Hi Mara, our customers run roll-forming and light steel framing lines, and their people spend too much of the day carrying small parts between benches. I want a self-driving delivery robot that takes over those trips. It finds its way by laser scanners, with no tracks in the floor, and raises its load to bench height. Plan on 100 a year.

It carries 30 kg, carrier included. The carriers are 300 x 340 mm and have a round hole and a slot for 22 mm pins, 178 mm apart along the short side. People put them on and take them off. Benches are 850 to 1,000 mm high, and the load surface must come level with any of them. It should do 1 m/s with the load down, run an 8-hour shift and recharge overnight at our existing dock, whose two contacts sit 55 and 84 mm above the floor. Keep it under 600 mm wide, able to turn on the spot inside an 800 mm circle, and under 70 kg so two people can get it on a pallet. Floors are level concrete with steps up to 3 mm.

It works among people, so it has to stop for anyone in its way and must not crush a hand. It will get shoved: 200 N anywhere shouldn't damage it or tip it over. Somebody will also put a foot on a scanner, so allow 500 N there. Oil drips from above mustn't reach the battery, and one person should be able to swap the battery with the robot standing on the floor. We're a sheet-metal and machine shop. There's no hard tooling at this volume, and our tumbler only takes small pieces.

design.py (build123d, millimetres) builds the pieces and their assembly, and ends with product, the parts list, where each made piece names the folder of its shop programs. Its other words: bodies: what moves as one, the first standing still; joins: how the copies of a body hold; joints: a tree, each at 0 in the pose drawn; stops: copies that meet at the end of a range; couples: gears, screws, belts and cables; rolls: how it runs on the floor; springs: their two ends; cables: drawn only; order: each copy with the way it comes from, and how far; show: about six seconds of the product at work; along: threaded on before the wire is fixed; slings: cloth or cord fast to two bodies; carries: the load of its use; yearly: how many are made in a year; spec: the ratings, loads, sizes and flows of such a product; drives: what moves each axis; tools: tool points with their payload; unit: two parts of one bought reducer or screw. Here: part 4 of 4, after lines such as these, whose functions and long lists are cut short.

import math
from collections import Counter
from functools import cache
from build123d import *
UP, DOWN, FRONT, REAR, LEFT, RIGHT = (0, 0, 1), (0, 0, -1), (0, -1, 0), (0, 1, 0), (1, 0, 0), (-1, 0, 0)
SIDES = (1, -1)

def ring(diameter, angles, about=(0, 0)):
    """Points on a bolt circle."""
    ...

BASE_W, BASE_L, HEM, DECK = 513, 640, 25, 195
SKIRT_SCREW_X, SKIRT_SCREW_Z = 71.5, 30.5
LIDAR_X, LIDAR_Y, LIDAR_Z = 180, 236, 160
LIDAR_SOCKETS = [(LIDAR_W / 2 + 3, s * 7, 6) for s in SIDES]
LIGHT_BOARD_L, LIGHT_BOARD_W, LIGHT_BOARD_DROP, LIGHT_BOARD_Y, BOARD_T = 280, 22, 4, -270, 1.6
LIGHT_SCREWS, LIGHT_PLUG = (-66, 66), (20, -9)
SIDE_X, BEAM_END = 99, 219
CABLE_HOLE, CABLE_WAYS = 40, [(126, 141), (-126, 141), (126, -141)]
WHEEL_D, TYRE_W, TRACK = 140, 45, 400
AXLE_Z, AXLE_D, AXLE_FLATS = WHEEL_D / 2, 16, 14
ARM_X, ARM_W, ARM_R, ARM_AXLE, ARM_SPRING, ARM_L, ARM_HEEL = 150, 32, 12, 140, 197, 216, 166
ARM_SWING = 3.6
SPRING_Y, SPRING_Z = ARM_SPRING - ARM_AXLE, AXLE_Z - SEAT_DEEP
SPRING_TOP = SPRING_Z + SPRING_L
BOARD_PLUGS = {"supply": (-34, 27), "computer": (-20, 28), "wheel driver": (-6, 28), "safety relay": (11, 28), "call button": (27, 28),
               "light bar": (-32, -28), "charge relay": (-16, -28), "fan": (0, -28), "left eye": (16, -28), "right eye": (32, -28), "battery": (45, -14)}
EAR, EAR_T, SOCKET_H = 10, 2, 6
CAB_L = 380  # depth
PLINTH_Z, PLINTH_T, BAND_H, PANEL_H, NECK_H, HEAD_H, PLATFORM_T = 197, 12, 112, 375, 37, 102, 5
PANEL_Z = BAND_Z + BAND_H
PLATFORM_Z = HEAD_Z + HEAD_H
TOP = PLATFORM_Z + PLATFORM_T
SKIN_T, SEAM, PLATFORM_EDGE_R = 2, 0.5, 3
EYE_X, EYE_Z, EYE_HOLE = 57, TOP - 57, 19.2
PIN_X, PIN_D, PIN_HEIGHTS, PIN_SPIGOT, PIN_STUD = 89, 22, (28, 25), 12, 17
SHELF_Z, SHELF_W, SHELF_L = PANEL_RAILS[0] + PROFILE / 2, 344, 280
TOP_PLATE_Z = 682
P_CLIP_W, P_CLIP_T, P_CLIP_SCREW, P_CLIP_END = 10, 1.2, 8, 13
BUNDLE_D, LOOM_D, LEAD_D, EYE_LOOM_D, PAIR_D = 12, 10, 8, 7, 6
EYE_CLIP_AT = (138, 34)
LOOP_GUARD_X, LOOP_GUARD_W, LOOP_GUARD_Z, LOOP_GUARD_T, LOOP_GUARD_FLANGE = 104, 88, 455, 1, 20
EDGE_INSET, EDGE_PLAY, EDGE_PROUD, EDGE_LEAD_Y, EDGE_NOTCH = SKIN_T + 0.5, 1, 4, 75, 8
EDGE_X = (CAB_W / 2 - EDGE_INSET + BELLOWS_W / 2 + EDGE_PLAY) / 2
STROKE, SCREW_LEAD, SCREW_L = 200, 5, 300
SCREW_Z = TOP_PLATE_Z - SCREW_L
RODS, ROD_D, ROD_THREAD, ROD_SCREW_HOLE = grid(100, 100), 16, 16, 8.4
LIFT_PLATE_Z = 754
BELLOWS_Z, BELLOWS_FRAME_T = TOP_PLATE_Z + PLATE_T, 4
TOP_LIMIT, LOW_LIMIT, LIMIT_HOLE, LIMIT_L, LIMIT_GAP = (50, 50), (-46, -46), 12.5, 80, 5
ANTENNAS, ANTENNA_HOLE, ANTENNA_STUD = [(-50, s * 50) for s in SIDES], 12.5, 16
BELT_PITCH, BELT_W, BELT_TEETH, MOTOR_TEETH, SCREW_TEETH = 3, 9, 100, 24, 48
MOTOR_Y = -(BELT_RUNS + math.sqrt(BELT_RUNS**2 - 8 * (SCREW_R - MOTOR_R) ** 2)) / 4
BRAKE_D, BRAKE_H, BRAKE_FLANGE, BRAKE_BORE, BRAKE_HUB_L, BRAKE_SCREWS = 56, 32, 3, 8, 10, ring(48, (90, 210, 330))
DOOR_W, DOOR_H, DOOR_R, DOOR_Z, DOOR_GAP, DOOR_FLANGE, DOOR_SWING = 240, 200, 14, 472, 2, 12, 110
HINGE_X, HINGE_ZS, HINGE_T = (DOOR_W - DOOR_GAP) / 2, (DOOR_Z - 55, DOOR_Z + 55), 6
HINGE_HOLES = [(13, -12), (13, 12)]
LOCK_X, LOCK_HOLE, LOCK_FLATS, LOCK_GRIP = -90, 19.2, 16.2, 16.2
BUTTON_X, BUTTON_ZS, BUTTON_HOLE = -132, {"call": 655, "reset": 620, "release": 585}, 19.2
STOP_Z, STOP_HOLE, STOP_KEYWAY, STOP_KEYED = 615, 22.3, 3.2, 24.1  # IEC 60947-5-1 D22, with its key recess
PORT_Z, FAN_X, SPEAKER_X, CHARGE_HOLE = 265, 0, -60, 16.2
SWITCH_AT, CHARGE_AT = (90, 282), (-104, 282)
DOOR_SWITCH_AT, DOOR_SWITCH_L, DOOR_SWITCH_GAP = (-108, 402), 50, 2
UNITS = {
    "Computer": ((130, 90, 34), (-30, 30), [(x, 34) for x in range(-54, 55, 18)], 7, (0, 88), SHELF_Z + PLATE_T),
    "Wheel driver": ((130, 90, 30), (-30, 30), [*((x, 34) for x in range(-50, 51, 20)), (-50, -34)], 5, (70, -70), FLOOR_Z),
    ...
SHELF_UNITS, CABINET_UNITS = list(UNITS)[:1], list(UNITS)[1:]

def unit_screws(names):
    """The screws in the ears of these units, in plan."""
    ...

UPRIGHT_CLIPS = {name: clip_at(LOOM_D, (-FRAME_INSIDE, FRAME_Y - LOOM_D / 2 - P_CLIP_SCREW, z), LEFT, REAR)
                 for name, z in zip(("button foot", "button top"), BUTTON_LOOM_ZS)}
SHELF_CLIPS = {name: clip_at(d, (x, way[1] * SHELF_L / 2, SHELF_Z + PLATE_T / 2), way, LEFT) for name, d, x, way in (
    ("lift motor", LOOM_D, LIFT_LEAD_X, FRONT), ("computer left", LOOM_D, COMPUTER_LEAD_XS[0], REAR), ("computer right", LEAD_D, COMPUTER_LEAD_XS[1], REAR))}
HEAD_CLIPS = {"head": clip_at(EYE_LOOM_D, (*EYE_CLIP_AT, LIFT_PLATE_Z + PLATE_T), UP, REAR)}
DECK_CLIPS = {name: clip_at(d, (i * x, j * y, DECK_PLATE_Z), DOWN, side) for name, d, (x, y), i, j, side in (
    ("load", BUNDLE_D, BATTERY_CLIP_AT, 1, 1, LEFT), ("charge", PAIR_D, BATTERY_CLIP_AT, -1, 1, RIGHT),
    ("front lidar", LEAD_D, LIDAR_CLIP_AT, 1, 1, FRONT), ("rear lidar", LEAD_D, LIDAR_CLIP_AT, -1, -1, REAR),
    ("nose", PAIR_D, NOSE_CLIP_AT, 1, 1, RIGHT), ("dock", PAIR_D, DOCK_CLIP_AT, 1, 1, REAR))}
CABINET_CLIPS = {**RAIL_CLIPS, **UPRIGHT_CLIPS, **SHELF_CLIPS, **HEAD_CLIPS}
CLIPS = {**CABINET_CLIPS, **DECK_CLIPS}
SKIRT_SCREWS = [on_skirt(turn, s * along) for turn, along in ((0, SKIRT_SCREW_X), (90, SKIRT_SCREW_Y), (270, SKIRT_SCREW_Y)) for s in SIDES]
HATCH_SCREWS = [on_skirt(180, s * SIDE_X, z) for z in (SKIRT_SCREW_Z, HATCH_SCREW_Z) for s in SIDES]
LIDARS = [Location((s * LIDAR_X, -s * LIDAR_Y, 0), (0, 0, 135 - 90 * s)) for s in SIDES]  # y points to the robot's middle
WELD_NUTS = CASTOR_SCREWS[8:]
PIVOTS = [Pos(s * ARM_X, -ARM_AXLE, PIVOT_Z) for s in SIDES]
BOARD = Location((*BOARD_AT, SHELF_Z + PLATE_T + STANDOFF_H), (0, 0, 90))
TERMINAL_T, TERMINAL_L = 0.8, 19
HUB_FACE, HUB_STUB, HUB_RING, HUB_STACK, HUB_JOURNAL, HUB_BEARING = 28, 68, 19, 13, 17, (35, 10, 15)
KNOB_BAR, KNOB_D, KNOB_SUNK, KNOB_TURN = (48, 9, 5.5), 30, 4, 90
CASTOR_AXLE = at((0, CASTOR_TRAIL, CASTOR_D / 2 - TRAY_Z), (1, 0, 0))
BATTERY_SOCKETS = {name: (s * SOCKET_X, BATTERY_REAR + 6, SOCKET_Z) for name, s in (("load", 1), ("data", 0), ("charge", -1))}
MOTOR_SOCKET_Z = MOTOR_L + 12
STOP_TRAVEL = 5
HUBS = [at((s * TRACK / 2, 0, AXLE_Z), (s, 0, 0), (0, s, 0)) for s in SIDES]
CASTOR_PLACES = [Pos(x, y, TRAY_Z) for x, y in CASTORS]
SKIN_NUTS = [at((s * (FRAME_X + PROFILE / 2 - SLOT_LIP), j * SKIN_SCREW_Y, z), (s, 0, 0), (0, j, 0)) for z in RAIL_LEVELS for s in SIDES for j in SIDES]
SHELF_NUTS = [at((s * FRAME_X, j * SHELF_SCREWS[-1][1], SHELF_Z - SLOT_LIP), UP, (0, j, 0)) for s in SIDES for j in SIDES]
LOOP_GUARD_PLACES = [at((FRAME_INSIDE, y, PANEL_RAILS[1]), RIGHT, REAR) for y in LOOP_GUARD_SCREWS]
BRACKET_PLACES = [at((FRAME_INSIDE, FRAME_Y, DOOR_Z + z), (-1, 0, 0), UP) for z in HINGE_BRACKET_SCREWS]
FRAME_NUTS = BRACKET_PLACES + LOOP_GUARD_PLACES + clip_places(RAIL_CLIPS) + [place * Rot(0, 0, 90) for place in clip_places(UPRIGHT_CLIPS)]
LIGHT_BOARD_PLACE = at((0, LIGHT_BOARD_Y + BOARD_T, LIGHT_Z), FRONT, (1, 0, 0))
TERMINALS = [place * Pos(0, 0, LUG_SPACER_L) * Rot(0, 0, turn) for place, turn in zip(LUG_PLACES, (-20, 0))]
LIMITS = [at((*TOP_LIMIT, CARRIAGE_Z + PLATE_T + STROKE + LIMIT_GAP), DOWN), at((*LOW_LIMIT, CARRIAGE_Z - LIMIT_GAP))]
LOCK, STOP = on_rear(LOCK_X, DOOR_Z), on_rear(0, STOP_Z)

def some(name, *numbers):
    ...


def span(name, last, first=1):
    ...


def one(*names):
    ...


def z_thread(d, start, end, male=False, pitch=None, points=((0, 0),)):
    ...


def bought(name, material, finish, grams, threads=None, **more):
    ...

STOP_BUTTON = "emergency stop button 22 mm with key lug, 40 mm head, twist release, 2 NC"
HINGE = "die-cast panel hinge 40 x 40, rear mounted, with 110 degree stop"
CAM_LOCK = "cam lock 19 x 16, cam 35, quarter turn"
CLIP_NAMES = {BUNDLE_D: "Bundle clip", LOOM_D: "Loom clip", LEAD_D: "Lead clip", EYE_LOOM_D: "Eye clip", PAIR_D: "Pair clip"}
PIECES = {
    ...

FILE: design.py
    "Charge socket": bought("round panel socket M16 with two flats, shrouded female contacts, 2 poles of 10 A and a pilot pair", "zinc", "nickel", 12,
                            z_thread(16, 0, -19, True, 1)),
    "Stop body": bought(STOP_BUTTON, "pa6", "yellow plastic", 14, z_thread(22, 0, -12.5, True, 1)),
    "Stop head": bought(STOP_BUTTON, "pa6", "red plastic", 14),
    "Stop contacts": bought(STOP_BUTTON, "pa6", "grey plastic", 28),
    "Push button": bought("vandal-proof 19 mm button, momentary, 24 V 2 A, with plug", "stainless steel", "stainless steel", 22, z_thread(19, 0, -29, True, 1)),
    "Hinge fixed leaf": bought(HINGE, "zinc", "black paint", 38, z_thread(4, 0, HINGE_T, points=[(-x, y) for x, y in HINGE_HOLES])),
    "Hinge door leaf": bought(HINGE, "zinc", "black paint", 38, z_thread(4, 0, HINGE_T, points=HINGE_HOLES)),
    "Lock barrel": bought(CAM_LOCK, "zinc", "chrome", 20, z_thread(19, 0, -16, True, 1)),
    "Lock plug": bought(CAM_LOCK, "zinc", "chrome", 15, z_thread(4, -LOCK_GRIP - 2, 5 - LOCK_GRIP)),
    "Lock cam": bought(CAM_LOCK, "steel", "zinc steel", 9),
}

HANDS = {1: "left", 2: "right"}
CORNERS = {1: "front left", 2: "front right", 3: "rear left", 4: "rear right"}


def four(name, k):
    """The kth set of four copies."""
    return span(name, 4 * k, 4 * k - 3)


def clip_copies(name):
    """A clip's copy, and its screw's."""
    d = CLIPS[name][0]
    alike = [other for other in CLIPS if CLIPS[other][0] == d]
    screw, clips = ("Deck clip screw", DECK_CLIPS) if name in DECK_CLIPS else ("Clip screw", CABINET_CLIPS)
    return [f"{CLIP_NAMES[d]}-{alike.index(name) + 1}", f"{screw}-{list(clips).index(name) + 1}"]


def hub_fixed(k):
    return [f"{name}-{k}" for name in ("Hub shaft", "Hub stator", "Hub encoder", "Hub brake")]


def hub_turning(k):
    return [f"Hub rotor-{k}", f"Hub tyre-{k}", f"Hub brake disc-{k}", *some("Hub cover", 2 * k - 1, 2 * k), *some("Hub bearing", 2 * k - 1, 2 * k)]


BODIES = {
    "chassis": one("Chassis tray"),
    **{f"{hand} arm": [f"Swing arm-{k}", f"Clamp cap-{k}", *four("Clamp screw", k), *some("Pivot bush", 2 * k - 1, 2 * k), *hub_fixed(k),
                       f"Castor bracket-{k}", *four("Nose screw", k), f"Castor plate-{k}", *four("Castor screw", k)] for k, hand in HANDS.items()},
    **{f"{hand} wheel": hub_turning(k) for k, hand in HANDS.items()},
    **{f"{hand} release": [f"Release knob-{k}"] for k, hand in HANDS.items()},
    **{f"{corner} fork": [f"Castor fork-{k}"] for k, corner in CORNERS.items()},
    **{f"{corner} castor": [f"Castor wheel-{k}"] for k, corner in CORNERS.items()},
    "head": one("Carriage", "Ball nut", "Lift plate", "Upper bellows frame", "Head front", "Head rear", "Platform", "Long pin", "Short pin", "Safety edge")
    + span("Nut screw", 6) + span("Nut washer", 6) + span("Bellows screw", 8, 5) + span("Head screw", 8) + clip_copies("head")
    + [copy for name in ("Lift rod", "Rod screw", "Top stop", "Low stop", "Head stud", "Head post", "Platform screw") for copy in span(name, 4)]
    + [copy for name in ("Eye bezel", "Eye lens", "Eye nut", "Pin nut") for copy in span(name, 2)],
    "lift screw": one("Ball screw", "Bearing collar", "Bearing nut", "Screw pulley", "Top bearing inner", "Screw circlip")
    + one("Screw key", "End washer", "End screw", "Brake key", "Screw brake rotor") + span("Foot bearing inner", 2) + span("Pulley screw", 2),
    "lift rotor": one("Lift motor shaft", "Motor pulley", "Motor key") + some("Pulley screw", 3, 4) + ["End washer-2", "End screw-2"],
    "door": one("Door", "Lock barrel") + span("Hinge door leaf", 2) + span("Door screw", 4) + ["Panel nut-4"],
    "lock cam": one("Lock plug", "Lock cam", "Cam screw"),
    "stop button": one("Stop head"),
}

JOINS = [
    # MAG fillet welds
    *[["Chassis tray-1", copy, "weld"] for copy in one("Cross member") + span("Skirt tab", 6)],
    *[["Chassis tray-1", f"{name}-{k}", "weld"] for name in ("Side member", "Nose member", "Outrigger", "Castor beam", "Hatch tab") for k in HANDS],
    *[["Cross member-1", f"{name}-{k}", "weld"] for name in ("Side member", "Nose member", "Deck post") for k in HANDS],
    *[[f"Side member-{k}", f"{name}-{k}", "weld"] for name in ("Outrigger", "Castor beam", "Spring bracket", "Strap lug") for k in HANDS],
    *[[f"Side member-{k}", copy, "weld"] for k in HANDS for copy in (f"Hatch tab-{3 - k}", "Battery box-1")],
    *[[f"Outrigger-{k}", f"Deck post-{k + 2}", "weld"] for k in HANDS], ["Chassis tray-1", "Battery box-1", "weld"],
    *[[tube, f"Skirt tab-{k}", "weld"]
      for k, tube in enumerate([*span("Nose member", 2), "Outrigger-1", "Cross member-1", "Cross member-1", "Outrigger-2"], 1)],
    *[[copy, "Lidar beam-1", "weld"] for copy in one("Cross member", "Nose member", "Lidar seat")], ["Castor beam-2", "Lidar seat-2", "weld"],
    # Resistance welds
    *[["Chassis tray-1", copy, "weld"] for copy in span("Weld nut", len(WELD_NUTS))],
    *[["Rear panel-1", copy, "weld"] for copy in one("Door strike", "Switch bracket")],
    # The bushes come oversize for an H7 bore, and are drawn at their size as fitted
    *[[f"Swing arm-{(k + 1) // 2}", f"Pivot bush-{k}", "press"] for k in CORNERS],
    # Rubber of 90 Shore A, stretched over the rods
    *[[f"Guide rod-{k}", f"{stop}-{k}", "press"] for stop in ("Bump stop", "Droop pad") for k in HANDS],
    *[[f"Lift rod-{k}", f"{stop}-{k}", "press"] for stop in ("Top stop", "Low stop") for k in CORNERS],
    # Soft rubber, squeezed into its two holes
    *[[plate, copy, "press"] for plate in one("Plinth", "Deck plate") for copy in span("Cable sleeve", len(CABLE_WAYS))],
    *[["Shell-1", copy, "glue"] for copy in span("Lidar plate", 2) + one("Light lens")],
    *[["Battery box-1", copy, "glue"] for copy in span("Battery pad", 2) + one("Strap pad")],
    *[[f"{face} {cover}-1", f"Cover rib-{first + k}", "glue"] for face, first in (("Front", 1), ("Rear", 4))
      for k, cover in enumerate(("band", "band", "panel"))],
    ["Lower bellows frame-1", "Bellows-1", "glue"], ["Upper bellows frame-1", "Bellows-1", "glue"], ["Lift plate-1", "Safety edge-1", "glue"],
    *[[f"Eye bezel-{k}", f"Eye lens-{k}", "press"] for k in HANDS],
]


def hinge(name, on, moves, place, axis, **more):
    return {"name": name, "type": "hinge", "on": on, "moves": moves, "at": list(place), "axis": list(axis), **more}


X_AXIS = (1, 0, 0)
JOINTS = [
    *[hinge(f"{hand} suspension", "chassis", f"{hand} arm", PIVOTS[k - 1].position, X_AXIS, range=[-ARM_SWING, ARM_SWING]) for k, hand in HANDS.items()],
    *[hinge(f"{hand} wheel", f"{hand} arm", f"{hand} wheel", HUBS[k - 1].position, X_AXIS) for k, hand in HANDS.items()],
    *[hinge(f"{hand} release", f"{hand} arm", f"{hand} release", HUBS[k - 1].position, X_AXIS, range=[0, KNOB_TURN],
            holds_by=[f"Release knob-{k}", f"Hub brake-{k}"]) for k, hand in HANDS.items()],
    *[hinge(f"{corner} swivel", f"{HANDS[k]} arm" if k in HANDS else "chassis", f"{corner} fork", CASTOR_PLACES[k - 1].position, UP)
      for k, corner in CORNERS.items()],
    *[hinge(f"{corner} roll", f"{corner} fork", f"{corner} castor", (CASTOR_PLACES[k - 1] * CASTOR_AXLE).position, X_AXIS) for k, corner in CORNERS.items()],
    {"name": "lift", "type": "slide", "on": "chassis", "moves": "head", "at": [*RODS[0], TOP_PLATE_Z], "axis": UP, "range": [0, STROKE]},
    hinge("lift screw", "chassis", "lift screw", (0, 0, SCREW_Z), UP),
    hinge("lift rotor", "chassis", "lift rotor", (0, MOTOR_Y, SHELF_Z), UP),
    hinge("door", "chassis", "door", (HINGE_X, CAB_L / 2 + HINGE_T, DOOR_Z), DOWN, range=[0, DOOR_SWING], after={"lock": 90}),
    hinge("lock", "door", "lock cam", LOCK.position, REAR, range=[0, 90], holds_by=["Lock plug-1", "Lock barrel-1"]),
    {"name": "stop button", "type": "slide", "on": "chassis", "moves": "stop button", "at": list(STOP.position), "axis": FRONT, "range": [0, STOP_TRAVEL],
        "holds_by": ["Stop head-1", "Stop body-1"]},
]


def put(names, way=None, travel=60, **more):
    return {"put": names, **({"from": [round(v, 4) for v in way], "travel": travel} if way else {}), **more}


def group(name, *steps):
    return {"group": name, "steps": list(steps)}


def outward(place):
    return tuple(Plane(place).z_dir)


def clip_steps(*names):
    return [put([copy], outward(CLIPS[name][1]), 20) for name in names for copy in clip_copies(name)]


def frame_nut(place):
    return f"Slot nut-{len(SKIN_NUTS + SHELF_NUTS) + [other.position for other in FRAME_NUTS].index(place.position) + 1}"


def clip_nuts(*names):
    return [frame_nut(CLIPS[name][1]) for name in names]


CLIPS_ON_RAIL = {5: ["left foot", "board"], 6: ["right foot"], 7: ["left top"], 8: ["right top"]}


def rail_steps(k):
    """A rail goes between its uprights with its slot nuts, and takes a screw at each end."""
    clips, side = CLIPS_ON_RAIL.get(k, []), SIDES[(k - 1) % 2]
    pairs = some("Slot nut", 2 * k - 1, 2 * k, *([2 * k + 7, 2 * k + 8] if k in (5, 6) else [])) + [*map(frame_nut, LOOP_GUARD_PLACES)] * (k == 7)
    nuts = [*[put([copy], REAR, 160) for copy in clip_nuts(*clips)], put(pairs[0::2], REAR, 160), put(pairs[1::2], FRONT, 160)]
    return [group(f"rail {k}", put([f"Frame rail-{k}"]), *nuts, *clip_steps(*clips)), put([f"@rail {k}"], (side, 0, 0), 40),
            *[put([f"Rail {part}-{end}"], way, 40) for end, way in ((2 * k - 1, REAR), (2 * k, FRONT)) for part in ("washer", "screw")]]


def lidar_steps(k):
    """Studs with their jam nuts, then the lidar on its bracket between the nuts that level it."""
    studs, nuts = span(f"{('Front', 'Rear')[k - 1]} level stud", 3), span("Level nut", 9 * k, 9 * k - 8)
    return [put(studs, UP, 20), put(nuts[:3], UP, 50), put(nuts[3:6], UP, 20),
            group(f"lidar {k}", put([f"Lidar bracket-{k}"]), put([f"Lidar-{k}"], UP, 20), put(four("Lidar screw", k), DOWN, 20)),
            put([f"@lidar {k}"], UP, 30), put(nuts[6:], UP, 20)]


def washer_steps(name, count, way, travel):
    return [put(span(f"{name} washer", count), way, 20), put(span(f"{name} screw", count), way, travel)]


def castor_steps(k):
    return [put([f"Castor {part}-{k}" for part in ("plate", "fork", "wheel")], DOWN, 90), put(four("Castor screw", k), DOWN, 20)]


def drive_steps(k):
    side = (SIDES[k - 1], 0, 0)
    return [
        put([f"Guide rod-{k}"], DOWN, 130), put([f"Guide screw-{k}"], UP, 30), put([f"Bump stop-{k}"], DOWN, 80), put([f"Wheel spring-{k}"], DOWN, 130),
        group(f"drive {k}", put([f"Swing arm-{k}"]), put([f"Pivot bush-{2 * k - 1}"], X_AXIS, 20), put([f"Pivot bush-{2 * k}"], (-1, 0, 0), 20),
              put([f"Clevis-{k}"], UP, 50), put([f"Pivot pin-{k}"], side, 70), put(some("Pivot circlip", 2 * k - 1, 2 * k), FRONT, 25),
              put([*hub_fixed(k), *hub_turning(k), f"Release knob-{k}"], UP, 100), put([f"Clamp cap-{k}"], UP, 30), put(four("Clamp screw", k), UP, 35),
              put([f"Castor bracket-{k}"], UP, 20), put(four("Nose screw", k), UP, 30), *castor_steps(k)),
        put([f"@drive {k}"], DOWN, 150), put(four("Clevis screw", k), UP, 30), *[put([f"Droop {part}-{k}"], DOWN, 25) for part in ("pad", "disc", "nut")],
    ]


def pulley_steps(name, k):
    """Key, pulley, end washer and its screw, then the set screws."""
    return [put(one(f"{name} key"), REAR, 10), put(one(f"{name} pulley"), DOWN, 35), put([f"End washer-{k}"], DOWN, 10), put([f"End screw-{k}"], DOWN, 15),
            put([f"Pulley screw-{2 * k - 1}"], REAR, 15), put([f"Pulley screw-{2 * k}"], X_AXIS, 15)]


def flank_steps(name, left, right):
    return [put(some(name, *left), X_AXIS, 20), put(some(name, *right), (-1, 0, 0), 20)]


SKIN_SIDES = ((1, 2, 3, 4, 9, 10, 11, 12), (5, 6, 7, 8, 13, 14, 15, 16))
# The chassis is welded in a jig and stands on trestles, so that castors and drive modules go in from below.
ORDER = [
    put(one("Chassis tray")), put(span("Weld nut", len(WELD_NUTS)), UP, 20), put(one("Cross member"), UP), put(one("Battery box"), UP, 110),
    put(span("Side member", 2), UP), put(span("Nose member", 2) + span("Outrigger", 2) + span("Castor beam", 2), UP),
    put(span("Deck post", 4) + span("Spring bracket", 2) + span("Strap lug", 2), UP), put(span("Skirt tab", 6) + span("Hatch tab", 2), UP, 100),
    put(one("Lidar beam"), UP), put(span("Lidar seat", 2), UP),
    put(span("Battery pad", 2), UP, 100), put(one("Strap pad"), REAR), put(span("Grommet", 2), DOWN, 15),
    *castor_steps(3), *castor_steps(4), *drive_steps(1), *drive_steps(2),
    group("contacts", put(one("Contact block")), put(span("Dock contact", 2), FRONT, 20), put(span("Lug spacer", 2) + span("Contact washer", 4), REAR, 30),
          put(span("Ring terminal", 2), REAR, 30), put(span("Contact screw", 6), REAR, 30)),
    put(["@contacts"], FRONT, 50), put(span("Block screw", 2), UP, 30),
    *lidar_steps(1), *lidar_steps(2),
    group("deck", put(one("Deck plate")), *clip_steps(*DECK_CLIPS), put(some("Standoff", 5, 6), FRONT, 20), put(one("Light board"), FRONT, 20),
          put(span("Light screw", 2), FRONT, 20)),
    put(["@deck"], UP), put(span("Deck spacer", 4), UP, 30),
    group("plinth", put(one("Plinth")), put(one(*CABINET_UNITS), UP), put(span("Floor screw", len(unit_screws(CABINET_UNITS))), UP, 20),
          put(span("Frame upright", 4), UP, 30), put(span("Upright screw", 4), DOWN, 35),
          *[put([copy], UP, 330) for copy in [*map(frame_nut, BRACKET_PLACES), *clip_nuts(*UPRIGHT_CLIPS)]], *clip_steps(*UPRIGHT_CLIPS)),
    put(["@plinth"], UP), put(span("Cabinet bolt", 4), UP, 40), put(span("Cable sleeve", len(CABLE_WAYS)), UP, 30),
    *[step for k in range(1, 7) for step in rail_steps(k)],
    group("screw", put(one("Ball screw", "Ball nut")), put(one("Carriage"), UP, 280), *washer_steps("Nut", 6, DOWN, 25), put(one("Bearing cap"), DOWN, 70),
          *[put([f"Foot bearing outer-{k}", f"Foot bearing inner-{k}"], DOWN, 70) for k in (2, 1)],
          put(one("Bearing housing"), DOWN, 70), put(one("Bearing collar"), DOWN, 40), put(one("Bearing nut"), DOWN, 40),
          put(span("Lift rod", 4), UP, 30), put(span("Rod screw", 4), DOWN, 30), put(span("Top stop", 4), UP, 330)),
    group("motor", put(one("Motor plate")), put(one("Lift motor", "Lift motor shaft"), UP, 40), put(span("Motor screw", 4), UP, 130),
          *pulley_steps("Motor", 2)),
    group("lift", put(one("Shelf")), *clip_steps(*SHELF_CLIPS),
          put(["Limit switch-2"], UP, 30), put(["Sensor nut-5"], DOWN, 20), put(["Sensor nut-6"], UP, 70),
          put(one(*SHELF_UNITS), UP), put(span("Unit screw", len(unit_screws(SHELF_UNITS))), UP, 20),
          put(span("Standoff", 4), UP, 20), put(one("Control board"), UP, 20), put(span("Board screw", 4), UP, 20),
          put(["@screw"], UP, 70), *washer_steps("Housing", 4, DOWN, 45), *pulley_steps("Screw", 1),
          put(["@motor"], DOWN, 140), put(one("Belt"), DOWN, 30), *washer_steps("Tension", 4, DOWN, 20),
          put(one("Belt guard"), DOWN, 40), put(span("Guard screw", 2), DOWN, 50)),
    put(["@lift"], UP, 400), *rail_steps(7), *rail_steps(8), put(one("Loop guard"), RIGHT, 20), put(span("Loop guard screw", 2), RIGHT, 15),
    group("top plate", put(one("Top plate")), put(span("Linear bush", 4), UP, 60), put(span("Bush screw", 16), UP, 25),
          put(one("Limit switch") + span("Antenna", 2), UP, 90), put(span("Sensor nut", 3), DOWN, 50), put(["Sensor nut-4"], UP, 70)),
    put(["@top plate"], UP, 130), put(span("Top plate screw", 4), UP, 30),
    put(one("Top bearing outer", "Top bearing inner"), UP, 50), put(one("Screw circlip"), FRONT, 20),
    # The carriage is run down, so that the screw centres the shelf under the bushes; then the shelf is screwed tight through the open flanks.
    *[put(some(f"Shelf {part}", k, k + 2), path=[[0, 0, 20], [80 * SIDES[k - 1], 0, 0]]) for part in ("washer", "screw") for k in HANDS],
    put(one("Brake key"), X_AXIS, 10), put(one("Screw brake", "Screw brake rotor"), UP, 50), put(span("Brake screw", 3), UP, 50),
    put(span("Low stop", 4), UP, 20),
    group("bellows", put(one("Lower bellows frame")), put(one("Bellows"), UP, 30), put(one("Upper bellows frame"), UP, 20)),
    put(["@bellows"], UP, 80), put(span("Bellows screw", 4), UP, 20), put(span("Head stud", 4), UP, 20),
    group("lift plate", put(one("Lift plate")), put(one("Safety edge"), DOWN, 20), *clip_steps(*HEAD_CLIPS)),
    put(["@lift plate"], UP, 50), put(span("Head post", 4), UP, 30), put(span("Bellows screw", 8, 5), UP, 20),
    group("rear band", put(one("Rear band")), put(span("Cover rib", 5, 4), FRONT, 30), put(one("Fan", "Speaker"), FRONT, 40),
          put(span("Grille screw", 8), REAR, 20), put(one("Main switch", "Charge socket"), REAR), put(one("Switch nut", "Socket nut"), FRONT)),
    group("door", put(one("Door")), put(one("Lock barrel", "Lock plug"), REAR), put(["Panel nut-4"], FRONT, 40)),
    group("rear panel", put(one("Rear panel")), put(one("Door strike", "Switch bracket"), FRONT, 30), put(["Cover rib-6"], FRONT, 30),
          put(one("Door switch"), REAR), put(["Sensor nut-7"], REAR, 30), put(["Sensor nut-8"], FRONT, 30), put(["@door"], REAR),
          put(one("Lock cam"), FRONT, 20), put(one("Cam screw"), FRONT, 20), put(one("Hinge bracket"), FRONT, 30),
          *[put([f"Hinge fixed leaf-{k}", f"Hinge door leaf-{k}"], REAR, 20) for k in (1, 2)], put(span("Hinge screw", 4) + span("Door screw", 4), FRONT, 20),
          put(one("Stop body", "Stop head"), REAR, 30), put(span("Push button", 3), REAR, 40), put(["Switch nut-2", *span("Panel nut", 3)], FRONT, 40),
          put(one("Stop contacts"), FRONT, 30)),
    put(["@rear band"], path=[[0, 0, 30], [0, 200, 0]]), put(["@rear panel"], REAR, 200),
    put(span("Bracket screw", 3), path=[[-85, 0, 0], [0, 0, 30], [0, -400, 0]]),
    group("front band", put(one("Front band")), put(span("Cover rib", 2), REAR, 30)), put(["@front band"], path=[[0, 0, 30], [0, -200, 0]]),
    group("front panel", put(one("Front panel")), put(["Cover rib-3"], REAR, 30)), put(["@front panel"], FRONT, 200),
    *flank_steps("Skin washer", *SKIN_SIDES), *flank_steps("Skin screw", *SKIN_SIDES),
    group("face", put(one("Head front")), *[put([f"Eye bezel-{k}", f"Eye lens-{k}"], FRONT, 40) for k in (1, 2)], put(span("Eye nut", 2), REAR, 40)),
    put(["@face"], FRONT, 200), put(one("Head rear"), REAR, 200), *flank_steps("Head screw", (1, 2, 5, 6), (3, 4, 7, 8)),
    group("platform", put(one("Platform")), put(one("Long pin", "Short pin"), UP, 30), put(span("Pin nut", 2), DOWN, 25)),
    put(["@platform"], UP, 40), put(span("Platform screw", 4), UP, 25),
    group("shell", put(one("Shell")), put(span("Lidar plate", 2), UP, 20), put(one("Light lens"), REAR)),
    put(["@shell"], UP, 900), *[put([f"Skirt screw-{k}"], outward(place), 20) for k, place in enumerate(SKIRT_SCREWS, 1)],
    put(one("Battery", "Fuse holder", "Charge fuse"), REAR, 420), put(one("Battery strap"), REAR, 190), put(span("Box screw", 2), REAR, 20),
    put(one("Battery hatch"), REAR, 30), *[put([f"Hatch screw-{k}"], outward(place), 20) for k, place in enumerate(HATCH_SCREWS, 1)],
]


def lead(d, finish, *route):
    """A cable along straight runs with round bends. A corner is a point on the chassis, or (body, point)."""
    route = [tuple(p) for p in route]
    bodies = [p[0] if len(p) == 2 else "chassis" for p in route]
    points = [Vector(p[1] if len(p) == 2 else p) for p in route]
    ways = [(b - a).normalized() for a, b in zip(points, points[1:])]
    backs = [0, *(d * max(BEND * math.tan(math.radians(u.get_angle(v)) / 2), 2) for u, v in zip(ways, ways[1:])), 0]
    through = [(bodies[0], points[0], ways[0])]
    for k, way in enumerate(ways):
        room = (points[k + 1] - points[k]).length - backs[k] - backs[k + 1]
        if backs[k] and room > 1:
            through.append((bodies[k], points[k] + way * backs[k], way))
        through.append((bodies[k + 1], points[k + 1] - way * backs[k + 1], way))
    return {"d": d, "finish": finish, "through": [[body, [round(v, 1) for v in p], [round(v, 3) for v in way]] for body, p, way in through]}


def plug(name, k, level):
    """From a unit's socket straight up to the level at which its cable runs."""
    size, _, sockets, _, (x, y), z = UNITS[name]
    x, y = x + sockets[k][0], y + sockets[k][1]
    return [(x, y, z + size[2] + SOCKET_H - 1), (x, y, level)]


def into(name, k, level):
    return plug(name, k, level)[::-1]


def link(d, finish, start, end, level, *between):
    """From one unit's socket to another's, at one level."""
    return lead(d, finish, *plug(*start, level), *[(x, y, level) for x, y in between], *into(*end, level))


def riser(way, dx, dy, start, end):
    """Through one of the deck's sleeves, from one level to another."""
    x, y = CABLE_WAYS[way]
    return [(x + dx, y + dy, start), (x + dx, y + dy, end)]


def board_plug(name, level):
    x, y, z = (BOARD * Pos(*BOARD_PLUGS[name], BOARD_T)).position
    return [(x, y, z), (x, y, level)]


def battery_plug(name, dx, reach, level):
    """Out of the battery's rear face, where the hatch gives a hand room, and up."""
    x, y, z = BATTERY_SOCKETS[name]
    return [(x + dx, y, z), (x + dx, reach, z), (x + dx, reach, level)]


def port(place, depth, dz, y):
    """From the back of a part on the rear face, straight forward."""
    x, z = place
    return [(x, CAB_L / 2 - depth, z + dz), (x, y, z + dz)]


def to_port(*where):
    return port(*where)[::-1]


def charge_pole(s):
    """One of the two cores that run side by side from the charge socket to the relay's second input."""
    route = [*port(CHARGE_AT, SOCKET_DEEP, -3, 150), (-101, 60, 268), *into("Charge relay", 3, 260)]
    return [(x + s * POLE_PITCH / 2, y, z) for x, y, z in route]


def lidar_plug(k, socket, reach):
    return [tuple((LIDARS[k] * Pos(LIDAR_SOCKETS[socket]) * Pos(out, 0, LIDAR_Z)).position) for out in (0, reach)]


def motor_lead(k, socket, rise, level, *between):
    """From the hollow shaft, in a slack bow under the tray, and up through grommet and sleeve."""
    s, arm = SIDES[k - 1], f"{HANDS[k]} arm"
    return lead(8, ORANGE, (arm, (s * (TRACK / 2 - HUB_STUB), 0, AXLE_Z)), (arm, (s * SIDE_X, 0, AXLE_Z)), (s * SIDE_X, 70, 45),
                *riser(k - 1, s * 7, 6, 45, rise), *between, *into("Wheel driver", socket, level))


def through(clip, d, seat, *stations):
    """Straight through a clip, between stations on its axis; the seat is the angle at which a lead of this diameter lies in the bundle."""
    bore, place = CLIPS[clip]
    u, v = ring(bore - d, [seat], (-bore / 2 - P_CLIP_SCREW, bore / 2 + P_CLIP_T))[0]
    point, way = tuple((place * Pos(u, 0, v)).position), tuple(Plane(place).y_dir)
    return [tuple(station if abs(w) > 0.5 else c for c, w in zip(point, way)) for station in stations]


def head_loop(k, seat, foot, top, end):
    """Up through the top clip, and into a loop in its guard that rolls up as the head rises; the loop is drawn at its lowest."""
    x, y = LOOP_X + 5 * k, -EYE_CLIP_AT[1]
    clipped = through("head", 3, 90 + 120 * k, x, end)
    return [*through("left top", 3, seat, foot, top), (x, y, top), (x, y, LOOP_Z), (x, clipped[0][1], LOOP_Z), *[("head", p) for p in clipped]]


def to_eye(k, x, y):
    return [("head", p) for p in ((x, y, EYE_Z), (SIDES[k] * EYE_X, -60, EYE_Z), (SIDES[k] * EYE_X, EYE_BACK, EYE_Z))]


def to_button(name, reach):
    return to_port((BUTTON_X, BUTTON_ZS[name]), BUTTON_DEEP, 0, reach)


def from_antenna(k):
    """Out of the slot in its stud, toward the right flank."""
    x, y = ANTENNAS[k]
    return [(x - out, y, BELLOWS_Z - ANTENNA_STUD + 2) for out in (6, 36)]


def light_pin(s, reach):
    """From one of the two pins on the light board's back."""
    x, y, z = (LIGHT_BOARD_PLACE * Pos(LIGHT_PLUG[0] + s * PIN_PITCH / 2, LIGHT_PLUG[1])).position
    return [(x, y, z), (x, reach, z)]


def to_light_output(s, level):
    return [(x, y + s * PIN_PITCH / 2, z) for x, y, z in board_plug("light bar", level)][::-1]


def terminal_end(k, beyond):
    return tuple((TERMINALS[k] * Pos(0, TERMINAL_L + beyond, 2.9)).position)


BEND = 3.4  # bend radius, in diameters; every lead leaves its plug straight for 20 at least, motor and Ethernet leads for 30
POWER, CHARGE, SIGNAL = range(len(CABLE_WAYS))
UNDER_TOP, LOOP_X, LOOP_Z = TOP_PLATE_Z - 4, LOOP_GUARD_X + 6, LOOP_GUARD_Z + 15
RED, ORANGE, GREY, BLUE, YELLOW, BLACK_LEAD = (f"{colour} rubber" for colour in ("red", "orange", "grey", "blue", "yellow", "black"))
SWITCH_DEEP, SOCKET_DEEP, BUTTON_DEEP, SPEAKER_DEEP, FAN_DEEP = 45, 20, 30, SKIN_T + 30, SKIN_T + 15
EYE_BACK, BRAKE_LEAD_Z, DOOR_SWITCH_DEEP = 28 - CAB_L / 2, BELLOWS_Z + 20, SKIN_T + DOOR_SWITCH_GAP + DOOR_SWITCH_L
PIN_PITCH = 2.5  # JST XH
POLE_PITCH = 4  # the charge socket's plus and minus
STOP_TERMINAL = (-9.85, CAB_L / 2 - 24, STOP_Z - 13)
LIMIT_TAILS = [(place * Pos(0, 0, -LIMIT_L)).position.Z for place in LIMITS]
LIFT_LEAD_AT = through("lift motor", LOOM_D, 0, 0)[0][:2]

# Rails
#   38.4 V: battery, through the 30 A fuse in its own case > main switch > contactor's feed terminals > converter; minus over the minus bar.
#     Plus and minus are single cores of 6 mm2, 5 across, good for 40 A in a bundle.
#   38.4 V switched: contactor > wheel driver (2 x 5 A, 12 A peak) and lift driver (7 A, 11 A peak), in the same cores.
#     At a reset the precharge unit bridges the contactor for 0.5 s, with 2 A at most, before it closes.
#   24 V, 5 A: converter > control board's 3 A fuse > computer, lamps, fan and safety relay > coils, lidars, door switch, safety edge and
#     brake release; it stays on after a stop.
#   43.2 V, 5 A: dock contacts or charge socket > charge relay > battery, through the 7.5 A fuse in its own case, in 1.5 mm2.
#     The charger feeds the relay's coil, so a flat battery charges too; the diodes keep contacts and socket dead without a charger.
# Each hub motor's phases, Hall sensors, encoder, thermistor, brake (0.4 A) and release contact reach the wheel driver in one hybrid lead.
# The lift motor's phases, brake and encoder reach the lift driver in one hybrid lead, laid in round the shelf's edge with its plugs on.
# The screw brake (0.5 A) and its encoder go to the lift driver too, which drops both brakes if screw and motor disagree.
# The limit switches sense the carriage without touch, 5 mm before it at each stop, and go to that driver's inputs.
# The safety relay stops a drive by wire, and 1 s later takes away its torque, which drops its brakes. It has three chains:
#   Stop button, door switch and the charge socket's pilot stop wheels and lift and open the contactor, which its mirror contact watches.
#     Only this chain needs the reset button.
#   The lidars' protective fields stop the wheels and leave the contactor closed; 2 s after they have cleared, the robot goes on by itself.
#     The relay reads both wheels' encoders from the wheel driver, and picks the field set in the lidars' leads by speed and direction:
#     0.7 m ahead at 1 m/s, 0.3 m at 0.5 m/s, a ring for turning. At a dock or load station the computer asks, over CAN, for a set with that
#     station's outline cut out, which the relay grants only under 0.1 m/s.
#   The safety edge stops the descending head within its 3 mm of overtravel, and the lift driver takes it 50 mm up again. It is never muted.
# While the release button is held at a standstill, the relay keeps the torque off and feeds the wheel driver's brake release input, so the
#   robot can be pushed after any stop. With a flat battery the two release knobs do the same; the driver gives no torque while one is turned.
# The control board switches eyes, light bar and fan, and reads the call button, the safety relay and the charge relay's signal contact.
#   Its two-pin outputs take JST XH plugs and its two-pin inputs latching JST XA plugs, so no contact's lead fits a 24 V output.
#   Its CAN joins computer, safety relay, drivers (the lift's through the relay's terminals) and the battery's gauge of charge, current and heat.
# The lidars' Ethernet, inertial unit and speaker (USB) and antennas go to the computer.
# Limits set in the drivers: 1 m/s with the head down, 0.3 m/s with it raised, 0.5 m/s2. A quick stop is a ramp of 1.2 m/s2, 0.42 m from full
#   speed, within the rated torque; the peak is kept for sills. The head comes down its last 80 mm at 10 mm/s.
CABLES = [
    # Battery and switched supply
    lead(5, RED, *battery_plug("load", 5, 247, 108), *through("load", 5, 190, 229, 178), *riser(POWER, -1, -4, 181, 209), (102, 105, 268),
         *to_port(SWITCH_AT, SWITCH_DEEP, 5, 113)),
    lead(5, RED, port(SWITCH_AT, SWITCH_DEEP, -5, 0)[0], *into("Contactor", 4, SWITCH_AT[1] - 5)),
    lead(5, BLACK_LEAD, *battery_plug("load", -5, 250, 119), *through("load", 5, 50, 235, 167), *riser(POWER, -7, -2, 174, 203), (77, 68, 263),
         *into("Minus bar", 3, 263)),
    link(5, RED, ("Contactor", 0), ("Wheel driver", 3), 277),
    link(5, BLACK_LEAD, ("Minus bar", 2), ("Wheel driver", 2), 275),
    link(5, RED, ("Contactor", 1), ("Lift driver", 4), 298),
    link(5, BLACK_LEAD, ("Minus bar", 1), ("Lift driver", 3), 277),
    link(5, RED, ("Contactor", 2), ("Converter", 2), 277),
    link(5, BLACK_LEAD, ("Minus bar", 0), ("Converter", 1), 273),
    link(3, RED, ("Contactor", 3), ("Precharge unit", 1), 271),
    lead(4, RED, *plug("Converter", 0, 277), *through("left foot", 4, 90, 328, 389), *board_plug("supply", 405)[::-1]),
    # Motors and brakes
    motor_lead(1, 5, 197, 285, (120, 11, 305)),
    motor_lead(2, 1, 226, 298, (-81, 107, 270)),
    lead(LOOM_D, ORANGE, plug("Lift driver", 6, 0)[0], (*LIFT_LEAD_AT, 300), (*LIFT_LEAD_AT, 545), (0, MOTOR_Y, 545), (0, MOTOR_Y, SHELF_Z + MOTOR_SOCKET_Z)),
    lead(4, GREY, *plug("Lift driver", 5, 287), *through("right foot", 4, 135, 327, UNDER_TOP), (-121, 0, UNDER_TOP), (-74, 0, BRAKE_LEAD_Z),
         (-BRAKE_D / 2, 0, BRAKE_LEAD_Z)),
    # Charging
    lead(3, RED, terminal_end(0, 0), terminal_end(0, 34), (-17, -285, 120), *through("nose", 3, 0, -198, -162), *through("dock", 3, 0, 24, 87),
         *riser(SIGNAL, -3, 2, 176, 197), (48, -106, 268), *into("Charge relay", 2, 268)),
    lead(3, BLACK_LEAD, terminal_end(1, 0), terminal_end(1, 6), *through("nose", 3, 180, -203, -184), *through("dock", 3, 180, 25, 113),
         *riser(SIGNAL, -2, 10, 196, 210), (51, -101, 264), *into("Charge relay", 1, 264)),
    lead(3, RED, *charge_pole(1)),
    lead(3, BLACK_LEAD, *charge_pole(-1)),
    lead(3, RED, *battery_plug("charge", 3, 241, 109), *through("charge", 3, 0, 237, 173), *riser(CHARGE, 2, 6, 180, 201), (-89, 62, 265),
         *into("Charge relay", 5, 260)),
    lead(3, BLACK_LEAD, *battery_plug("charge", -3, 256, 120), *through("charge", 3, 180, 225, 184), *riser(CHARGE, 5, 5, 180, 198), (-109, 56, 261),
         *into("Charge relay", 4, 261)),
    lead(3, GREY, *plug("Charge relay", 0, 272), (56, -14, 305), *through("left foot", 3, 140, 330, 397), *board_plug("charge relay", 400)[::-1]),
    lead(3, GREY, *battery_plug("data", 0, 245, 98), *through("load", 3, 320, 234, 166), *riser(POWER, 2, 8, 181, 198), *through("board", 3, 80, 333, 394),
         *board_plug("battery", 401)[::-1]),
    # Stop circuit
    link(4, YELLOW, ("Safety relay", 11), ("Contactor", 5), 274, (39, 75)),
    link(3, YELLOW, ("Safety relay", 5), ("Precharge unit", 0), 261, (70, -2)),
    link(4, YELLOW, ("Safety relay", 4), ("Wheel driver", 0), 270),
    link(4, YELLOW, ("Safety relay", 13), ("Wheel driver", 6), 272, (-52, 27)),
    link(4, YELLOW, ("Safety relay", 2), ("Lift driver", 2), 274, (-87, -29)),
    lead(4, YELLOW, *plug("Safety relay", 0, 257), *through("button foot", 4, 10, 355, 530), (-38, *STOP_TERMINAL[1:]), STOP_TERMINAL),
    lead(3, GREY, *plug("Safety relay", 1, 255), *through("button foot", 3, 170, 355, 528), (-136, 127, 609), *to_button("reset", 134)),
    lead(3, GREY, *plug("Safety relay", 12, 255), *through("button foot", 3, 80, 358, 525), (-136, 127, 574), *to_button("release", 134)),
    lead(3, YELLOW, *plug("Safety relay", 9, 278), *through("left foot", 3, 20, 329, 349), *head_loop(2, 225, 624, 679, 147), ("head", (165, 64, 787)),
         *[("head", (EDGE_X, EDGE_LEAD_Y, z)) for z in (780, LIFT_PLATE_Z)]),
    lead(4, YELLOW, port(DOOR_SWITCH_AT, DOOR_SWITCH_DEEP, 0, 0)[0], *into("Safety relay", 7, DOOR_SWITCH_AT[1])),
    lead(3, YELLOW, *port(CHARGE_AT, SOCKET_DEEP, 3, 124), *into("Safety relay", 8, 265)),
    lead(4, YELLOW, *lidar_plug(0, 1, 30), (219, -160, 161), *through("front lidar", 4, 140, 189, 157), *riser(SIGNAL, 4, 2, 182, 226), (23, -50, 265),
         *into("Safety relay", 3, 265)),
    lead(4, YELLOW, *lidar_plug(1, 1, 28), (-220, 166, 175), *through("rear lidar", 4, 180, -203, -157), *riser(CHARGE, -8, -1, 179, 262),
         *into("Safety relay", 6, 263)),
    # Control board
    lead(4, GREY, *plug("Computer", 6, 432), *through("computer left", 4, 330, 432, 339), *through("board", 4, 310, 327, 406),
         *board_plug("computer", 403)[::-1]),
    lead(3, GREY, *plug("Wheel driver", 4, 275), *through("left foot", 3, 230, 333, 407), *board_plug("wheel driver", 398)[::-1]),
    lead(5, GREY, *plug("Safety relay", 10, 262), (126, 42, 314), *through("board", 5, 140, 329, 393), *board_plug("safety relay", 409)[::-1]),
    lead(3, GREY, *board_plug("call button", 399), *through("board", 3, 225, 401, 327), (60, 85, 284), *through("button foot", 3, 225, 331, 527),
         (-136, 127, 644), *to_button("call", 134)),
    lead(3, GREY, *port((FAN_X + 28, PORT_Z - 15), FAN_DEEP, 0, 147), (88, 62, 275), *through("left foot", 3, 290, 334, 403), *board_plug("fan", 401)[::-1]),
    lead(3, GREY, *board_plug("left eye", 395), *head_loop(0, 50, 654, 679, 151), *to_eye(0, 155, 18)),
    lead(3, GREY, *board_plug("right eye", 405), *head_loop(1, 135, 618, 675, 149), *to_eye(1, 151, 19)),
    lead(1.6, BLACK_LEAD, *light_pin(1, -232), *through("nose", 1.6, 90, -197, -169), *through("dock", 1.6, 90, 60, 83), *riser(SIGNAL, -8, 10, 175, 219),
         *through("left foot", 1.6, 170, 353, 395), *to_light_output(1, 394)),
    lead(1.6, RED, *light_pin(-1, -245), *through("nose", 1.6, 270, -202, -185), *through("dock", 1.6, 270, 61, 85), *riser(SIGNAL, -3, 5, 179, 219),
         *through("left foot", 1.6, 200, 334, 389), *to_light_output(-1, 395)),
    # Sensors, antennas and speaker
    lead(4, BLUE, *lidar_plug(0, 0, 38), (220, -166, 173), *through("front lidar", 4, 320, 207, 152), *riser(SIGNAL, 4, -3, 179, 229), (103, -17, 297),
         *through("computer left", 4, 100, 322, 444), *into("Computer", 5, 440)),
    lead(4, BLUE, *lidar_plug(1, 0, 38), (-218, 168, 171), *through("rear lidar", 4, 0, -198, -152), *riser(CHARGE, 3, 12, 181, 275),
         *through("computer right", 4, 20, 344, 442), *into("Computer", 2, 442)),
    lead(3, GREY, *plug("Lift driver", 0, 266), *through("right foot", 3, 60, 329, UNDER_TOP), (-126, 7, UNDER_TOP),
         *[(x, y, LIMIT_TAILS[0] - 5) for x, y in ((-80, 10), (0, TOP_LIMIT[1]), (TOP_LIMIT[0] - 6, TOP_LIMIT[1]))]),
    lead(3, GREY, *plug("Lift driver", 1, 266), (*LOW_LIMIT, 315), (*LOW_LIMIT, LIMIT_TAILS[1])),
    lead(3, BLACK_LEAD, *from_antenna(0), *through("right foot", 3, 320, 670, 329), (-70, 122, 320), *through("computer right", 3, 130, 347, 427),
         *into("Computer", 0, 429)),
    lead(3, BLACK_LEAD, *from_antenna(1), *through("right foot", 3, 220, 672, 327), (-60, 114, 319), *through("computer right", 3, 220, 345, 427),
         *into("Computer", 1, 430)),
    lead(3, GREY, *plug("Inertial unit", 0, 247), (16, 102, 289), *through("computer left", 3, 245, 342, 429), *into("Computer", 4, 428)),
    lead(3, GREY, *port((SPEAKER_X, PORT_Z), SPEAKER_DEEP, 0, 125), *through("computer left", 3, 190, 345, 427), *into("Computer", 3, 429)),
]

product = {
    "name": "Factory service robot with lifting head",
    "yearly": 100,

    "pieces": PIECES,
    "bodies": BODIES,
    "joins": JOINS,
    "joints": JOINTS,
    "stops": [
        *[{"joint": f"{hand} suspension", "at": s * ARM_SWING, "between": [f"Swing arm-{k}", f"{stop}-{k}"]}
          for k, hand in HANDS.items() for s, stop in ((1, "Bump stop"), (-1, "Droop pad"))],
        {"joint": "lift", "at": 0, "between": ["Low stop-1", "Linear bush-1"]},
        {"joint": "lift", "at": STROKE, "between": ["Top stop-1", "Linear bush-1"]},
        {"joint": "door", "at": 0, "between": ["Door-1", "Door strike-1"]},
        {"joint": "door", "at": DOOR_SWING, "between": ["Hinge door leaf-1", "Hinge fixed leaf-1"]},
        {"joint": "stop button", "at": STOP_TRAVEL, "between": ["Stop head-1", "Stop body-1"]},
    ],
    "couples": [
        {"follows": "lift screw", "drive": "lift", "ratio": -360 / SCREW_LEAD, "between": ["Ball screw-1", "Ball nut-1"], "unit": True},
        {"follows": "lift rotor", "drive": "lift screw", "between": ["Motor pulley-1", "Screw pulley-1"], "belt": "Belt-1", "ratio": SCREW_TEETH / MOTOR_TEETH},
    ],
    "springs": [{"copy": f"Wheel spring-{k}", "from": [f"{hand} arm", [SIDES[k - 1] * ARM_X, SPRING_Y, SPRING_Z]],
        "to": ["chassis", [SIDES[k - 1] * ARM_X, SPRING_Y, SPRING_TOP]]} for k, hand in HANDS.items()],
    "slings": [["Bellows-1", "chassis", "head"]],  # it only folds and unfolds, and never comes taut: the rubber stops end the stroke
    "rolls": {"along": FRONT, "wheels": [[f"{hand} wheel", f"Hub tyre-{k}"] for k, hand in HANDS.items()]
              + [[f"{corner} roll", f"Castor wheel-{k}"] for k, corner in CORNERS.items()]},
    "drives": [
        *[{"joint": f"{hand} wheel", "by": [f"Hub stator-{k}", f"Hub rotor-{k}"], "rated": 5, "peak": 12, "speed": 816, "brake": True}
          for k, hand in HANDS.items()],
        # 0.64 N m through 2:1 and a 5 mm lead; the driver holds the peak to what the belt carries
        {"joint": "lift", "by": ["Lift motor-1", "Lift motor shaft-1"], "rated": 1300, "peak": 2000, "speed": 100, "brake": True},
    ],
    "tools": [{"on": "Platform-1", "at": [0, 0, TOP], "payload_kg": 30}],
    "carries": [{"on": ["Platform-1"], "newtons": 300}],
    "cables": CABLES,
    "order": ORDER,
    "show": [
        {"light": True, "seconds": 0.3},
        {"move": {"roll": 500}, "seconds": 1},
        {"move": {"lift": STROKE}, "seconds": 2},
        {"move": {"roll": 900}, "seconds": 0.9},
        {"move": {"lift": 0}, "seconds": 2},
    ],
    "spec": {"grams": 55000, "size": [BASE_W, None, TOP + PIN_HEIGHTS[0]], "volts": 38.4, "watts": 100, "run_hours": 8,
             "loads": [{"on": "Platform-1", "newtons": 200, "way": REAR, "at": [0, -CAB_L / 2, PLATFORM_Z]},
                       {"on": "Front panel-1", "newtons": 200, "way": REAR, "at": [0, -CAB_L / 2, PANEL_Z + PANEL_H / 2]},
                       {"on": "Shell-1", "newtons": 200, "way": REAR, "at": [SKIRT_SCREW_X, 5 - BASE_L / 2, SKIRT_SCREW_Z + 10]},
                       *[{"on": f"Lidar bracket-{k}", "newtons": 500, "way": DOWN, "at": [*tuple(place.position)[:2], LIDAR_Z]} for k, place in enumerate(LIDARS, 1)],
                       {"joint": "door", "newtons": 50}]},
}
